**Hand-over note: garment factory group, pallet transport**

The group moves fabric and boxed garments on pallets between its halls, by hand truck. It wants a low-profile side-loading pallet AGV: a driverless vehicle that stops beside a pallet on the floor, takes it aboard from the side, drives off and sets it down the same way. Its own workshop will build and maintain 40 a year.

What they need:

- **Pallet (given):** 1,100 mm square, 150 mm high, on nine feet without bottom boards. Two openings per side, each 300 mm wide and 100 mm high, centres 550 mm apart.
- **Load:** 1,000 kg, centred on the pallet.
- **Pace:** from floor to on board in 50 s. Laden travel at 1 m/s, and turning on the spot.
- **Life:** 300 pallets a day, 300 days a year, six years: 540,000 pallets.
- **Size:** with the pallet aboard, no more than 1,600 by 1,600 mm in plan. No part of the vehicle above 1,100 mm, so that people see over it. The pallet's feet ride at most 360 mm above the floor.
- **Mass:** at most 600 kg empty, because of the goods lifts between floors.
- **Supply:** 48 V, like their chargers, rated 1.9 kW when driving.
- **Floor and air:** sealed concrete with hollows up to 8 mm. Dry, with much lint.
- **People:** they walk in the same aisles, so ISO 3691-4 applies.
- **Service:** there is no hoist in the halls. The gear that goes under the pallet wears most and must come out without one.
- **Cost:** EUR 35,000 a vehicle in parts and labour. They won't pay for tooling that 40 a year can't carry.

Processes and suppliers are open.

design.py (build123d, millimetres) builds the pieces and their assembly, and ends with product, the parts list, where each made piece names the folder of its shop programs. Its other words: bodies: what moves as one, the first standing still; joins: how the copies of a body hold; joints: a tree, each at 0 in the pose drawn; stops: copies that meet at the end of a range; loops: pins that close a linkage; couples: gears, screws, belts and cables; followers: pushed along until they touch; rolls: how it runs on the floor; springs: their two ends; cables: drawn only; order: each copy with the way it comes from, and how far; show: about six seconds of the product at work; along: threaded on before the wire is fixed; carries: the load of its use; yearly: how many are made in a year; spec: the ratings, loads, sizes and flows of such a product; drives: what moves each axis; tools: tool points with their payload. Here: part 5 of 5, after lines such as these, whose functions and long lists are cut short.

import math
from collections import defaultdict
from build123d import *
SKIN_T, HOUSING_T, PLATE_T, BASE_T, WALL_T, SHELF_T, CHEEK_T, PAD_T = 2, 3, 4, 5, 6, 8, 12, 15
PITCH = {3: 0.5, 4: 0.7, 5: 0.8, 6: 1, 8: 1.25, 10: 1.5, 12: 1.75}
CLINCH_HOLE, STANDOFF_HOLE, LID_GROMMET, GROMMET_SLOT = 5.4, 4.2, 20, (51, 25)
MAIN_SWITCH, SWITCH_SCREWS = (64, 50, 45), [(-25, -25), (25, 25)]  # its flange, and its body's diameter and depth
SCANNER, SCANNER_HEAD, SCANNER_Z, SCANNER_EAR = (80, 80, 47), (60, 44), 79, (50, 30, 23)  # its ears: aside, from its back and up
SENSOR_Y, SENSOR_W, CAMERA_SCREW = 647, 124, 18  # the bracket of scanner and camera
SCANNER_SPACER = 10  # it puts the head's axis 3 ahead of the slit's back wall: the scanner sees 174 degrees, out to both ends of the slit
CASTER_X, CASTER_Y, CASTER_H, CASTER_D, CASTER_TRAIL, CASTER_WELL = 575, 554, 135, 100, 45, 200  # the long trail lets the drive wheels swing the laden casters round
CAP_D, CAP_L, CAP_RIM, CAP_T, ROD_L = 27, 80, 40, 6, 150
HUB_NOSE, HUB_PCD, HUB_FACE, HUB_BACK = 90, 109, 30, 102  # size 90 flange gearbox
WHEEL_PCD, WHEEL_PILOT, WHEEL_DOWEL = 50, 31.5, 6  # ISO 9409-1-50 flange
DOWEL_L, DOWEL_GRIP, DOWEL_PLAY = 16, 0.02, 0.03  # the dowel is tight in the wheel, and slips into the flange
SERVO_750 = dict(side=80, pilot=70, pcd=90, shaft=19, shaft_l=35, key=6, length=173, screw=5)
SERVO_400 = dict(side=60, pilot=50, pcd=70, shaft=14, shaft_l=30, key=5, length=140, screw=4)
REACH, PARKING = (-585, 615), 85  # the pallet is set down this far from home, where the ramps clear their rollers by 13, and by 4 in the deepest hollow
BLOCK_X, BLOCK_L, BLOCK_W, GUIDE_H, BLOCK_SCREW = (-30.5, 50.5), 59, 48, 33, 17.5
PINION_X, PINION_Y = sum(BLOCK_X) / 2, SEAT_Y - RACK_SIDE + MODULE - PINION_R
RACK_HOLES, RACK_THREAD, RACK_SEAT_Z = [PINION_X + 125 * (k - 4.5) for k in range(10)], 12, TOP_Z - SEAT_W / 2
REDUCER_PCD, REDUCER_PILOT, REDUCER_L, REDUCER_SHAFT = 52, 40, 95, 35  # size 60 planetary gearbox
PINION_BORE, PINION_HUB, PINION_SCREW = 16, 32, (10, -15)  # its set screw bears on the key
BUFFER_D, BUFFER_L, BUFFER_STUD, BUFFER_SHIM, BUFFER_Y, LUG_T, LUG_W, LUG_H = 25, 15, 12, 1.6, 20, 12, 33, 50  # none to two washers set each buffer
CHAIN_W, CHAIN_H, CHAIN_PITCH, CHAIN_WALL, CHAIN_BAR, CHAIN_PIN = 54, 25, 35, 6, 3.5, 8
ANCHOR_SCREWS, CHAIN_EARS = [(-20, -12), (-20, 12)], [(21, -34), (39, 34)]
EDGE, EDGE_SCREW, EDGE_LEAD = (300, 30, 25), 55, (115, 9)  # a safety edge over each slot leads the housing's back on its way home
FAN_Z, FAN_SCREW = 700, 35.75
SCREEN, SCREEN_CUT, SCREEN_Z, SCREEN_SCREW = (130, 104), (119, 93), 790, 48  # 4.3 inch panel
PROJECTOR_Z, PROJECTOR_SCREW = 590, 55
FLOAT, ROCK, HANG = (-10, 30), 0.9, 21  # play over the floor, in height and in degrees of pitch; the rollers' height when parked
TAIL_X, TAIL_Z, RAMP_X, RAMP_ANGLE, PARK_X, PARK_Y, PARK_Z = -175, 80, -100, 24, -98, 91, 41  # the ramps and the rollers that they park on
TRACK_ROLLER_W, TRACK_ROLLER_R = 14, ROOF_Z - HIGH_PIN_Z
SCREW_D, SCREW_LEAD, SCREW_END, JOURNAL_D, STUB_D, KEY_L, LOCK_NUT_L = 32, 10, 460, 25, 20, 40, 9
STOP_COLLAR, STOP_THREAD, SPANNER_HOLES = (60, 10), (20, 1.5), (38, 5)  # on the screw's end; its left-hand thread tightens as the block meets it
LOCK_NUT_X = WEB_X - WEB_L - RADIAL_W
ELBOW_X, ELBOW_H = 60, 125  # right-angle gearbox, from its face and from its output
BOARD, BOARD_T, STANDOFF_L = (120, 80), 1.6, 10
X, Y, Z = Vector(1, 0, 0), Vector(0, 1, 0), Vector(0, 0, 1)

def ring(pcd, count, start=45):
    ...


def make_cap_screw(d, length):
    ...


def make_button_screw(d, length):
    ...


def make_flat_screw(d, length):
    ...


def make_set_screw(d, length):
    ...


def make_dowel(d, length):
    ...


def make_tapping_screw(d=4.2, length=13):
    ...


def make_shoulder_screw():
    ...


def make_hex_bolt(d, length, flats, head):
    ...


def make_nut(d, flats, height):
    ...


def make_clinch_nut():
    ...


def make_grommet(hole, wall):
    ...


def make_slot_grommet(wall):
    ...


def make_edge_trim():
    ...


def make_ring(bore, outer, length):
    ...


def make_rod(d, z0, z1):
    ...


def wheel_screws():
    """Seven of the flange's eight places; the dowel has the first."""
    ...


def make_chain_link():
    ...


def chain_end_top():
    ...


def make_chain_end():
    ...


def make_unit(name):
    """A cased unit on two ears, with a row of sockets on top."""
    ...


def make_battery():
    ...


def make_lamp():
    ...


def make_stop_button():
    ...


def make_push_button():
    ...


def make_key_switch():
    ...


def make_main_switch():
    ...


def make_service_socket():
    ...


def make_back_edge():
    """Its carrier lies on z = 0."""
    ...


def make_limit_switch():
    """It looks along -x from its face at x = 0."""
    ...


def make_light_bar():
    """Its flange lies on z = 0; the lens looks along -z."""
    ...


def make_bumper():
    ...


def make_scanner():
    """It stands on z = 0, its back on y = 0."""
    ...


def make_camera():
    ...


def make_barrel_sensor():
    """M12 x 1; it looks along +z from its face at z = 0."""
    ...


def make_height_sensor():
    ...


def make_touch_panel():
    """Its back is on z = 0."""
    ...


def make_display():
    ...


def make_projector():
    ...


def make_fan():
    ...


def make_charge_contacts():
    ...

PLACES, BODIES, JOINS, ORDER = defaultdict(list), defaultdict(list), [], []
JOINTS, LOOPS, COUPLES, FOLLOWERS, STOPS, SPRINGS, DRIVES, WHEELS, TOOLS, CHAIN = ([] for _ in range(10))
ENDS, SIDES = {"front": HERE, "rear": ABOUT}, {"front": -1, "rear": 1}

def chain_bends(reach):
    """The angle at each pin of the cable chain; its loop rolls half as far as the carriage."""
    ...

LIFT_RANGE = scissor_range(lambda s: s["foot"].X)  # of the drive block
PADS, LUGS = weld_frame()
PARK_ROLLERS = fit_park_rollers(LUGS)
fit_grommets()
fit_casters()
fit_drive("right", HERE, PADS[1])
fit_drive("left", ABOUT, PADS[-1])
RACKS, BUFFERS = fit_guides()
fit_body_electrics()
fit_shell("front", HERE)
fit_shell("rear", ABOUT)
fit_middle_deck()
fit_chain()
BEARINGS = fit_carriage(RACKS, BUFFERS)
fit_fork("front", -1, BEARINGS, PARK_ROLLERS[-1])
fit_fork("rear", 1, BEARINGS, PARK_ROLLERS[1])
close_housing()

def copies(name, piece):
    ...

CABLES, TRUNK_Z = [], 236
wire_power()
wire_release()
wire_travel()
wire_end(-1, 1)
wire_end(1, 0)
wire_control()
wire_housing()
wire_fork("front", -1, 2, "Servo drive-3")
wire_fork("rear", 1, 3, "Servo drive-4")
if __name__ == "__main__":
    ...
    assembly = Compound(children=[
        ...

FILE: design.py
        *copies("Chain link", make_chain_link()),  # Chain link
        *copies("Chain end", make_chain_end()),  # Chain end
        *copies("Shoulder screw", make_shoulder_screw()),  # Shoulder screw
        *copies("Skin grommet", make_slot_grommet(SKIN_T)),  # Skin grommet
        *copies("Plate grommet", make_slot_grommet(PLATE_T)),  # Plate grommet
        *copies("Shelf grommet", make_slot_grommet(SHELF_T)),  # Shelf grommet
        *copies("Lid grommet", make_grommet(LID_GROMMET, SKIN_T)),  # Lid grommet
        *copies("Edge trim", make_edge_trim()),  # Edge trim
        *copies("Battery", make_battery()),  # Battery
        *copies("Servo drive", make_unit("Servo drive")),  # Servo drive
        *copies("Computer", make_unit("Computer")),  # Computer
        *copies("Safety controller", make_unit("Safety controller")),  # Safety controller
        *copies("Speed monitor", make_unit("Speed monitor")),  # Speed monitor
        *copies("Converter", make_unit("Converter")),  # Converter
        *copies("Contactor", make_unit("Contactor")),  # Contactor
        *copies("Fuse holder", make_unit("Fuse holder")),  # Fuse holder
        *copies("Charge fuse", make_unit("Charge fuse")),  # Charge fuse
        *copies("Terminal block", make_unit("Terminal block")),  # Terminal block
        *copies("Code reader", make_unit("Code reader")),  # Code reader
        *copies("Speaker", make_unit("Speaker")),  # Speaker
        *copies("Wireless client", make_unit("Wireless client")),  # Wireless client
        *copies("Lamp", make_lamp()),  # Lamp
        *copies("Stop button", make_stop_button()),  # Stop button
        *copies("Push button", make_push_button()),  # Push button
        *copies("Key switch", make_key_switch()),  # Key switch
        *copies("Main switch", make_main_switch()),  # Main switch
        *copies("Service socket", make_service_socket()),  # Service socket
        *copies("Panel nut", make_nut(22, 27, 5)),  # Panel nut
        *copies("Light bar", make_light_bar()),  # Light bar
        *copies("Bumper", make_bumper()),  # Bumper
        *copies("Back edge", make_back_edge()),  # Back edge
        *copies("Scanner", make_scanner()),  # Scanner
        *copies("Camera", make_camera()),  # Camera
        *copies("End switch", make_barrel_sensor()),  # End switch
        *copies("Limit switch", make_limit_switch()),  # Limit switch
        *copies("Photo sensor", make_barrel_sensor()),  # Photo sensor
        *copies("Height sensor", make_height_sensor()),  # Height sensor
        *copies("Touch panel", make_touch_panel()),  # Touch panel
        *copies("Display", make_display()),  # Display
        *copies("Line projector", make_projector()),  # Line projector
        *copies("Fan", make_fan()),  # Fan
        *copies("Charge contacts", make_charge_contacts()),  # Charge contacts
        *copies("Cap screw M4x20", make_cap_screw(4, 20)),  # Cap screw M4x20
        *copies("Cap screw M5x16", make_cap_screw(5, 16)),  # Cap screw M5x16
        *copies("Cap screw M5x20", make_cap_screw(5, 20)),  # Cap screw M5x20
        *copies("Cap screw M6x16", make_cap_screw(6, 16)),  # Cap screw M6x16
        *copies("Cap screw M6x20", make_cap_screw(6, 20)),  # Cap screw M6x20
        *copies("Cap screw M8x16", make_cap_screw(8, 16)),  # Cap screw M8x16
        *copies("Cap screw M8x20", make_cap_screw(8, 20)),  # Cap screw M8x20
        *copies("Cap screw M8x30", make_cap_screw(8, 30)),  # Cap screw M8x30
        *copies("Button screw M3x6", make_button_screw(3, 6)),  # Button screw M3x6
        *copies("Button screw M4x8", make_button_screw(4, 8)),  # Button screw M4x8
        *copies("Button screw M4x10", make_button_screw(4, 10)),  # Button screw M4x10
        *copies("Button screw M5x8", make_button_screw(5, 8)),  # Button screw M5x8
        *copies("Button screw M6x8", make_button_screw(6, 8)),  # Button screw M6x8
        *copies("Button screw M8x20", make_button_screw(8, 20)),  # Button screw M8x20
        *copies("Flat screw M4x10", make_flat_screw(4, 10)),  # Flat screw M4x10
        *copies("Flat screw M5x12", make_flat_screw(5, 12)),  # Flat screw M5x12
        *copies("Flat screw M5x16", make_flat_screw(5, 16)),  # Flat screw M5x16
        *copies("Flat screw M6x25", make_flat_screw(6, 25)),  # Flat screw M6x25
        *copies("Set screw M4x6", make_set_screw(4, 6)),  # Set screw M4x6
        *copies("Set screw M5x6", make_set_screw(5, 6)),  # Set screw M5x6
        *copies("Set screw M6x16", make_set_screw(6, 16)),  # Set screw M6x16
        *copies("Set screw M8x20", make_set_screw(8, 20)),  # Set screw M8x20
        *copies("Dowel", make_dowel(WHEEL_DOWEL, DOWEL_L)),  # Dowel
        *copies("Hex bolt M12x70", make_hex_bolt(12, 70, 18, 7.5)),  # Hex bolt M12x70
        *copies("Spacer", make_ring(4.3, 10, SCANNER_SPACER)),  # Spacer
        *copies("Washer M6", make_ring(6.4, 18, BUFFER_SHIM)),  # Washer M6
        *copies("Washer M12", make_ring(13, 24, 2.5)),  # Washer M12
        *copies("Tapping screw", make_tapping_screw()),  # Tapping screw
        *copies("Nut M4", make_nut(4, 7, 3.2)),  # Nut M4
        *copies("Nut M5", make_nut(5, 8, 4.7)),  # Nut M5
        *copies("Nut M8", make_nut(8, 13, 6.8)),  # Nut M8
        *copies("Lock nut M12", make_nut(12, 18, 6)),  # Lock nut M12
        *copies("Tie rod", make_rod(8, -ROD_L, 0)),  # Tie rod
        *copies("Stud M4", make_rod(4, 0, 10)),  # Stud M4
        *copies("Stud M5", make_rod(5, 0, 12)),  # Stud M5
        *copies("Clinch nut", make_clinch_nut()),  # Clinch nut
        *copies("Standoff", make_ring(3, STANDOFF_HOLE, STANDOFF_L)),  # Standoff
    ])


def made(name, material, finish, **more):
    return {"folder": name.lower().replace(" ", "_"), "material": material, "finish": finish, **more}


def bought(name, finish, grams, tapped=(), **more):
    return {"bought": name, "finish": finish, "grams": grams, **({"threads": tapped} if tapped else {}), **more}


def thread(d, start, run, pitch=None, male=False):
    return {"male": male, "d": d, "pitch": pitch or PITCH[d], "from": start, "to": Vector(start) + run}


def threads(d, points, z, depth):
    return [thread(d, (x, y, z), Z * depth) for x, y in points]


def lift_move(push, seconds):
    return {"move": {"front lift": push, "rear lift": push, **ON_FLOOR}, "seconds": seconds}


def reach_moves(start, end):
    """Near home the forks ride up their ramps."""
    angle = math.radians(RAMP_ANGLE)
    top = REACH[0] + PARK_X - RAMP_X + TRACK_ROLLER_R * math.tan(angle / 2)
    marks = [*(x for x in range(*REACH) if x % (2 * CHAIN_PITCH) == 0), top, top + HANG / math.tan(angle)]
    stations = sorted([start, *(x for x in marks if min(start, end) < x < max(start, end)), end], reverse=end < start)
    for a, b in zip(stations, stations[1:]):
        held = {link: bend - drawn for (link, _, drawn), bend, was in zip(CHAIN[:-1], chain_bends(b).values(), chain_bends(a).values()) if bend == was}
        rise = min(HANG, max(0, HANG - (b - top) * math.tan(angle)))
        yield {"move": {"reach": b, "front float": rise, "rear float": rise, **held}, "seconds": round(abs(b - a) / 700 + 0.01, 2), "steady": True}


ON_FLOOR = {f"{end} {play}": 0 for end in SIDES for play in ("float", "pitch")}
S355, S235, DC01, DX51D = "structural steel S355", "mild steel S235", "steel DC01", "galvanised steel DX51D"
C45, CRMO, SHAFTING = "steel C45", "alloy steel 42CrMo4", "hardened shaft steel"
WHITE, GREY, BLACK, ZINC, STEEL, ALLOY = "#e6e3da paint", "#3a3c3f paint", "blackened steel", "zinc steel", "steel", "aluminium"
DARK, RUBBER, AMBER = "#1c1d1f plastic", "black rubber", "#b9792b plastic"
BIG_SERVO, SMALL_SERVO = (f"servo motor 48 V {size}, 3000 rpm, with absolute SIL 2 sin/cos encoder and spring-applied {brake} Nm brake" for size, brake in (("750 W 2.39 Nm", 2.5), ("400 W 1.27 Nm", 1.3)))
WHEEL_GEARBOX = "planetary gearbox 25:1, size 90, ISO 9409-1-50 flange output with sealed bearings and lip seal"
REACH_GEARBOX, LIFT_GEARBOX = "planetary gearbox 30:1, size 60, 55 Nm rated, 99 Nm peak, keyed 16 mm shaft in taper roller bearings", "right-angle planetary gearbox 35:1, size 80, keyed hollow output"
RACK_SET, BALL_SCREW = "rack and pinion set, module 2, 20 teeth", "ball screw 32x10 with four-circuit DIN 69051 flanged nut, wipers and grease nipple, 47 kN dynamic, 120 kN static"
THRUST_BEARING, LINEAR_GUIDE = "cylindrical roller thrust bearing 81207", "linear guide size 25, rail 1352 with two short blocks"
SWIVEL = "spherical plain bearing GE 25, 25x42x20, with a self-lubricating bronze ball for a sliding shaft"
DRIVE_WHEEL, CASTER = "drive wheel 200x60, polyurethane on a steel hub for an ISO 9409-1-50 flange", f"twin-wheel swivel caster {CASTER_D} mm, offset {CASTER_TRAIL}, 600 kg"
TOUCH_PANEL, CABLE_CHAIN = "touch panel 4.3 inch 24 V 5 W", "cable chain 18x42, pitch 35, with end brackets and strain relief"
PANEL_THREAD, BARREL_THREAD = [thread(22, (0, 0, 0), -Z * 12, 1, True)], [thread(12, (0, 0, 0), -Z * 30, 1, True)]

product = {
    "name": "Low-profile side-loading pallet AGV",
    "yearly": 40,
    "pieces": {
        "Base plate": made("Base plate", S355, WHITE),
        "Rail wall": made("Rail wall", S355, WHITE),
        "Middle wall": made("Middle wall", S355, WHITE),
        "Rack wall": made("Rack wall", S355, WHITE),
        "Front skin": made("Front skin", S355, WHITE),
        "Rear skin": made("Rear skin", S355, WHITE),
        "Rail seat": made("Rail seat", S355, WHITE),
        "Rack seat": made("Rack seat", S355, WHITE),
        "Slot end": made("Slot end", S355, WHITE),
        "Spine": made("Spine", S355, WHITE),
        "Leg rib": made("Leg rib", S355, WHITE),
        "End rib": made("End rib", S355, WHITE),
        "Middle rib": made("Middle rib", S355, WHITE),
        "Middle end": made("Middle end", S355, WHITE),
        "Caster shelf": made("Caster shelf", S355, WHITE),
        "Skirt bar": made("Skirt bar", S355, WHITE),
        "Buffer lug": made("Buffer lug", S355, WHITE),
        "Park lug": made("Park lug", S355, WHITE),
        "Deck tab": made("Deck tab", S355, WHITE),
        "Post pad": made("Post pad", S355, WHITE),
        "End deck": made("End deck", S355, WHITE),
        "Middle deck": made("Middle deck", S355, WHITE),
        "Deck strip": made("Deck strip", S355, WHITE),
        "Spine deck": made("Spine deck", S355, WHITE),
        "End shell": made("End shell", DC01, WHITE),
        "Rear shell": made("Rear shell", DC01, WHITE),
        "Shell corner": made("Shell corner", DC01, WHITE),
        "Slit liner": made("Slit liner", DC01, WHITE),
        "Lamp recess": made("Lamp recess", DC01, WHITE),
        "Service recess": made("Service recess", DC01, WHITE),
        "Wheel hatch": made("Wheel hatch", DC01, WHITE),
        "Scanner cover": made("Scanner cover", "PA12", WHITE),
        "Chain trough": made("Chain trough", DC01, WHITE),
        "Window": made("Window", "PC", "#26302c plastic"),
        "Sensor bracket": made("Sensor bracket", DC01, ZINC),
        "Power plate": made("Power plate", DX51D, ZINC),
        "Control plate": made("Control plate", DX51D, ZINC),
        "Reader stand": made("Reader stand", DX51D, ZINC),
        "Drive plate": made("Drive plate", DX51D, ZINC),
        "IO board": made("IO board", "FR4", "green plastic"),
        "Wheel slide": made("Wheel slide", "aluminium 6061-T6", ALLOY),
        "Spring post": made("Spring post", SHAFTING, STEEL),
        "Spring cap": made("Spring cap", C45, BLACK),
        "Wheel spring": made("Wheel spring", "spring steel", BLACK),
        "Carriage face": made("Carriage face", S355, WHITE),
        "Carriage cheek": made("Carriage cheek", S355, WHITE),
        "Pinion cheek": made("Pinion cheek", S355, WHITE),
        "Front shelf": made("Front shelf", S355, WHITE),
        "Rear shelf": made("Rear shelf", S355, WHITE),
        "Lower shelf": made("Lower shelf", S355, WHITE),
        "Chain tunnel": made("Chain tunnel", S355, WHITE),
        "Console end": made("Console end", DC01, WHITE),
        "Fan end": made("Fan end", DC01, WHITE),
        "Housing lid": made("Housing lid", DC01, WHITE),
        "Back panel": made("Back panel", DC01, WHITE),
        "Block packing": made("Block packing", DC01, BLACK),
        "Pinion guard": made("Pinion guard", "PA12", DARK),
        "Stop dog": made("Stop dog", C45, BLACK),
        "Load panel": made("Load panel", DC01, "#1f1d20 paint"),
        "Load strip": made("Load strip", "rubber NBR", "#363338 plastic"),
        "Console": made("Console", "PA12", WHITE),
        "Antenna dome": made("Antenna dome", "PA12", WHITE),
        "Fork channel": made("Fork channel", S355, GREY),
        "Pivot lug": made("Pivot lug", S355, GREY),
        "Fork nose": made("Fork nose", S355, GREY),
        "Scissor arm": made("Scissor arm", S355, GREY),
        "Follower arm": made("Follower arm", S355, GREY),
        "Fork cover": made("Fork cover", S355, WHITE),
        "Cover nose": made("Cover nose", S355, WHITE),
        "Roller keeper": made("Roller keeper", S355, WHITE),
        "Cover hanger": made("Cover hanger", C45, BLACK),
        "Short tie": made("Short tie", C45, BLACK),
        "Long tie": made("Long tie", C45, BLACK),
        "Roller sleeve": made("Roller sleeve", C45, BLACK),
        "Drive block": made("Drive block", CRMO, BLACK),
        "Block tongue": made("Block tongue", C45, BLACK),
        "Stop collar": made("Stop collar", CRMO, BLACK),
        "Root block": made("Root block", S355, GREY),
        "Thrust collar": made("Thrust collar", CRMO, STEEL),
        "Long pin": made("Long pin", SHAFTING, STEEL),
        "Pivot pin": made("Pivot pin", SHAFTING, STEEL),
        "Cross pin": made("Cross pin", SHAFTING, STEEL),
        "Hanger pin": made("Hanger pin", SHAFTING, STEEL),
        "Guide post": made("Guide post", SHAFTING, STEEL),
        "Track roller": made("Track roller", CRMO, STEEL),
        "Axle spacer": made("Axle spacer", S235, ZINC),
        "Post washer": made("Post washer", S235, ZINC),
        "Guide bar": made("Guide bar", "phosphor bronze", "bronze"),
        "Servo 750 W": bought(BIG_SERVO, DARK, 2500),
        "Servo 750 W rotor": bought(BIG_SERVO, STEEL, 700),
        "Servo 400 W": bought(SMALL_SERVO, DARK, 1350),
        "Servo 400 W rotor": bought(SMALL_SERVO, STEEL, 350),
        "Wheel gearbox": bought(WHEEL_GEARBOX, ALLOY, 2700, threads(5, ring(SERVO_750["pcd"], 4), -HUB_BACK, 12)),
        "Wheel gearbox input": bought(WHEEL_GEARBOX, STEEL, 280),
        "Wheel gearbox output": bought(WHEEL_GEARBOX, STEEL, 1400, threads(6, wheel_screws(), HUB_FACE, -14)),
        "Wheel hub": bought(DRIVE_WHEEL, STEEL, 3200),
        "Wheel tyre": bought(DRIVE_WHEEL, AMBER, 620, material="TPU"),
        "Reach gearbox": bought(REACH_GEARBOX, ALLOY, 850, threads(5, ring(REDUCER_PCD, 4), 0, 11) + threads(4, ring(SERVO_400["pcd"], 4), REDUCER_L, -12)),
        "Reach gearbox input": bought(REACH_GEARBOX, STEEL, 150),
        "Reach gearbox output": bought(REACH_GEARBOX, STEEL, 230),
        "Pinion": bought(RACK_SET, BLACK, 220, [thread(5, (0, -PINION_HUB / 2, PINION_SCREW[1]), Y * 6)]),
        "Rack": bought(RACK_SET, BLACK, 3530, [thread(6, (x - PINION_X, 0, 0), Y * RACK_THREAD) for x in RACK_HOLES]),
        "Lift gearbox": bought(LIFT_GEARBOX, ALLOY, 3300, threads(5, [(x - ELBOW_X, y) for x, y in ring(SERVO_750["pcd"], 4)], ELBOW_H, -12)),
        "Lift gearbox input": bought(LIFT_GEARBOX, STEEL, 300),
        "Lift gearbox output": bought(LIFT_GEARBOX, STEEL, 850),
        "Ball screw": bought(BALL_SCREW, STEEL, 3000, [thread(JOURNAL_D, (0, 0, LOCK_NUT_X - LOCK_NUT_L - 2), Z * 13, 1.5, True), thread(STOP_THREAD[0], (0, 0, SCREW_END), Z * STOP_COLLAR[1], STOP_THREAD[1], True)]),
        "Ball nut": bought(BALL_SCREW, STEEL, 950),
        "Thrust bearing seat": bought(THRUST_BEARING, STEEL, 75),
        "Thrust bearing": bought(THRUST_BEARING, STEEL, 145),
        "Rear bearing inner": {"bought": "BEARING 6005"},
        "Rear bearing outer": {"bought": "BEARING 6005"},
        "Collar seal": {"bought": "ORING 58x2"},
        "Shaft nut": bought("locknut M25x1.5 with radial locking screw", STEEL, 35, [thread(JOURNAL_D, (0, 0, 0), Z * LOCK_NUT_L, 1.5), thread(5, (19, 0, LOCK_NUT_L / 2), -X * 6.5)]),
        "Key": bought("parallel key DIN 6885 A 6x6x40", STEEL, 11),
        "Bush": bought("wrapped plain bush ISO 3547 20x23x15, PTFE lined bronze", "bronze", 12, material="phosphor bronze"),
        "Cross bush": bought("wrapped plain bush ISO 3547 25x28x15, bronze with a woven PTFE fabric liner, 140 MPa dynamic", "bronze", 15, material="phosphor bronze"),
        "Cross shim": bought("shim washer DIN 988 25x35x1", STEEL, 4),
        "Cross circlip": bought("shaft retaining clip DIN 471 25x1.2", BLACK, 1.9, material="spring steel", flexible=True),
        "Circlip": bought("shaft retaining clip DIN 471 20x1.2", BLACK, 1.5, material="spring steel", flexible=True),
        "Rail": bought(LINEAR_GUIDE, BLACK, 3600),
        "Rail block": bought(LINEAR_GUIDE, STEEL, 250, threads(6, [(0, s * BLOCK_SCREW) for s in (-1, 1)], GUIDE_H, -10)),
        "Swivel ring": bought(SWIVEL, STEEL, 60),
        "Swivel ball": bought(SWIVEL, "bronze", 65, material="phosphor bronze"),
        "Post bush": bought("flanged oil-retaining bronze bush 25x32x12", "bronze", 40, material="sintered bronze"),
        "Fork roller": bought("polyurethane load roller 60x40 with sealed ball bearings, bore 20", AMBER, 380),
        "Caster plate": bought(CASTER, ZINC, 750),
        "Caster fork": bought(CASTER, ZINC, 730),
        "Caster wheels": bought(CASTER, AMBER, 1200),
        "Buffer": bought("polyurethane rubber buffer 25x15, 95 Shore A, 1500 N/mm, on a steel plate with M6 stud", RUBBER, 20, [thread(6, (0, 0, 0), -Z * BUFFER_STUD, male=True)]),
        "Chain anchor": bought(CABLE_CHAIN, "black plastic", 25, material="PA6"),
        "Chain link": bought(CABLE_CHAIN, "black plastic", 16, material="PA6"),
        "Chain end": bought(CABLE_CHAIN, "black plastic", 40, threads(5, CHAIN_EARS, chain_end_top(), -12), material="PA6"),
        "Shoulder screw": bought("shoulder screw 6x4, M5", BLACK, 5, [thread(5, (0, 0, 0), -Z * 9, male=True)]),
        "Skin grommet": bought("oval cable grommet for a 51x25 slot in 2 mm sheet", RUBBER, 3, material="rubber EPDM"),
        "Plate grommet": bought("oval cable grommet for a 51x25 slot in 4 mm plate", RUBBER, 3, material="rubber EPDM"),
        "Shelf grommet": bought("oval cable grommet for a 51x25 slot in 8 mm plate", RUBBER, 3, material="rubber EPDM"),
        "Lid grommet": bought("cable grommet for a 20 mm hole in 2 mm sheet", RUBBER, 1, material="rubber EPDM"),
        "Edge trim": bought("grommet strip for 4 mm plate, 586 long", RUBBER, 9, material="rubber EPDM"),
        "Battery": bought("battery pack LiFePO4 48 V 60 Ah 100 A, 150 A for 10 s, with fuse, BMS protection, thermistors and CAN, woken by a charger", "#27425f paint", 25000),
        "Servo drive": bought("servo drive 48 V 20 A, 60 A peak, CANopen, with STO, limit input, encoder pass-through, brake output and 24 V brake release input", DARK, 550),
        "Computer": bought("fanless navigation and motion computer 24 V 30 W with IMU, CAN, Ethernet switch and fused outlets", ALLOY, 1100),
        "Safety controller": bought("safety controller 24 V 6 W, PL e, 20 inputs with 8k2 evaluation, 8 outputs", "yellow plastic", 480),
        "Speed monitor": bought("safe motion module for the safety controller, 24 V 3 W, PL d, two sin/cos encoder inputs, 8 field-select outputs", "yellow plastic", 260),
        "Converter": bought("DC-DC converter 48 V to 24 V 10 A", ALLOY, 400),
        "Contactor": bought("DC contactor 48 V 100 A, 24 V coil, with mirror contact", DARK, 350),
        "Fuse holder": bought("fuse holder with 100 A 80 V fuse and a separate 10 A way", DARK, 90),
        "Charge fuse": bought("fuse holder with 40 A 80 V fuse", DARK, 80),
        "Terminal block": bought("two-pole distribution terminal block 150 A with fused ways", "grey plastic", 150),
        "Code reader": bought("floor code reader 24 V 3 W, Ethernet, 100 mm reading distance", DARK, 250),
        "Speaker": bought("voice speaker 24 V 5 W with a splash-proof cone", DARK, 200),
        "Wireless client": bought("wireless client 24 V 4 W with built-in antenna", "grey plastic", 150),
        "Lamp": bought("LED panel lamp 24 V 2 W, 22 mm", "#fff6d8 plastic", 45, PANEL_THREAD),
        "Stop button": bought("emergency stop button, two NC contacts, 22 mm", "#b3202c plastic", 60, PANEL_THREAD),
        "Push button": bought("push button switch 24 V, 22 mm", DARK, 35, PANEL_THREAD),
        "Key switch": bought("key switch 60 V 10 A, 22 mm", DARK, 50, PANEL_THREAD),
        "Main switch": bought("battery main switch, two poles, 80 V 125 A, padlockable", "#b3202c plastic", 320, threads(4, SWITCH_SCREWS, 0, 7)),
        "Service socket": bought("touch-proof panel socket with cap, 22 mm, two poles of 60 V 30 A and two of 24 V 5 A", DARK, 40, PANEL_THREAD),
        "Panel nut": bought("panel nut M22x1", DARK, 4, [thread(22, (0, 0, 0), Z * 5, 1)]),
        "Light bar": bought("LED status light bar 24 V 2 W, smoked lens", "#55585a plastic", 45),
        "Bumper": bought("safety edge 38x12 on a formed carrier, two-wire 8k2", RUBBER, 1100),
        "Back edge": bought("safety edge 30x25, 300 long, on an aluminium carrier, two-wire 8k2, 15 mm overtravel", RUBBER, 170, threads(4, [(s * EDGE_SCREW, 0) for s in (-1, 1)], 0, 7)),

        "Scanner": bought("safety laser scanner 24 V 6 W, PL d, 5 m protective field, 16 field sets on four input pairs, two safe outputs", "black plastic", 600, [thread(4, (s * SCANNER_EAR[0], -SCANNER_EAR[1], SCANNER_EAR[2]), -Y * 8) for s in (-1, 1)]),
        "Camera": bought("time-of-flight camera 24 V 5 W", DARK, 220, [thread(4, (s * CAMERA_SCREW, 0, 0), -Y * 8) for s in (-1, 1)]),
        "End switch": bought("inductive safety sensor M12x1, 4 mm range, 24 V, PL d, two safe outputs", "nickel", 25, BARREL_THREAD),
        "Limit switch": bought("flat inductive sensor, 5 mm range, 24 V, normally closed", DARK, 15),
        "Photo sensor": bought("photoelectric sensor M12x1, 24 V", "nickel", 25, BARREL_THREAD),
        "Height sensor": bought("laser distance sensor 24 V 1 W", DARK, 35),
        "Touch panel": bought(TOUCH_PANEL, "#24262a plastic", 250, threads(4, [(s * SCREEN_SCREW, 0) for s in (-1, 1)], 0, 8)),
        "Display": bought(TOUCH_PANEL, "#fbfdff plastic", 40),
        "Line projector": bought("LED warning line lamp 24 V 6 W", "#fff4ee plastic", 90, threads(4, [(s * PROJECTOR_SCREW, 0) for s in (-1, 1)], 0, 8)),
        "Fan": bought("fan 80x80x25 24 V 2 W with finger guard", DARK, 90, threads(4, [(x, y) for x in (-FAN_SCREW, FAN_SCREW) for y in (-FAN_SCREW, FAN_SCREW)], 0, 8)),
        "Charge contacts": bought("two-pole charging contact plate 60 V 40 A with coded dock switch", "copper", 250),
        "Cap screw M4x20": {"bought": "ISO4762 M4x20"},
        "Cap screw M5x16": {"bought": "ISO4762 M5x16"},
        "Cap screw M5x20": {"bought": "ISO4762 M5x20"},
        "Cap screw M6x16": {"bought": "ISO4762 M6x16"},
        "Cap screw M6x20": {"bought": "ISO4762 M6x20"},
        "Cap screw M8x16": {"bought": "ISO4762 M8x16"},
        "Cap screw M8x20": {"bought": "ISO4762 M8x20"},
        "Cap screw M8x30": {"bought": "ISO4762 M8x30"},
        "Button screw M3x6": {"bought": "ISO7380 M3x6"},
        "Button screw M4x8": {"bought": "ISO7380 M4x8"},
        "Button screw M4x10": {"bought": "ISO7380 M4x10"},
        "Button screw M5x8": {"bought": "ISO7380 M5x8"},
        "Button screw M6x8": {"bought": "ISO7380 M6x8"},
        "Button screw M8x20": {"bought": "ISO7380 M8x20"},
        "Flat screw M4x10": {"bought": "ISO10642 M4x10"},
        "Flat screw M5x12": {"bought": "ISO10642 M5x12"},
        "Flat screw M5x16": {"bought": "ISO10642 M5x16"},
        "Flat screw M6x25": {"bought": "ISO10642 M6x25"},
        "Set screw M4x6": {"bought": "ISO4026 M4x6"},
        "Set screw M5x6": {"bought": "ISO4026 M5x6"},
        "Set screw M6x16": {"bought": "ISO4026 M6x16"},
        "Set screw M8x20": {"bought": "ISO4026 M8x20"},
        "Dowel": {"bought": "ISO2338 6x16"},
        "Hex bolt M12x70": {"bought": "ISO4017 M12x70"},
        "Spacer": bought("steel distance sleeve 4.3x10x10", ZINC, 5),
        "Washer M6": bought("large washer ISO 7093 6.4x18x1.6", ZINC, 2.8),
        "Washer M12": {"bought": "ISO7089 M12"},
        "Tapping screw": {"bought": "TAPPING 4.2x13"},
        "Nut M4": {"bought": "ISO4032 M4"},
        "Nut M5": {"bought": "ISO4032 M5"},
        "Nut M8": {"bought": "ISO4032 M8"},
        "Lock nut M12": {"bought": "ISO4035 M12x1"},
        "Tie rod": {"bought": "ROD M8x150"},
        "Stud M4": {"bought": "STUD M4x10"},
        "Stud M5": {"bought": "STUD M5x12"},
        "Clinch nut": {"bought": "CLINCH M4"},
        "Standoff": {"bought": "STANDOFF M3x10"},
    },
    "bodies": BODIES,
    "joins": JOINS,
    "joints": JOINTS,
    "stops": STOPS,
    "loops": LOOPS,
    "couples": COUPLES,
    "followers": FOLLOWERS,
    "springs": SPRINGS,
    "drives": DRIVES,
    "tools": TOOLS,
    "rolls": {"along": [0, -1, 0], "wheels": WHEELS},
    "cables": CABLES,
    "order": ORDER,
    "carries": [{"on": ["End deck-1", "End deck-2", "Middle deck-1", "Deck strip-1", "Deck strip-2"], "newtons": 9810}],
    "show": [
        {"move": ON_FLOOR, "seconds": 0.01},
        lift_move(LIFT_RANGE[0], 0.3),
        *reach_moves(0, REACH[1]),
        lift_move(LIFT_RANGE[1], 1.2),
        *reach_moves(REACH[1], REACH[0] + PARKING),
        lift_move(LIFT_RANGE[0], 1.2),
        *reach_moves(REACH[0] + PARKING, REACH[0]),
        {"move": {"roll": 700}, "seconds": 1.5},
    ],
    "spec": {"grams": 450000, "volts": 48, "watts": 1900},
}
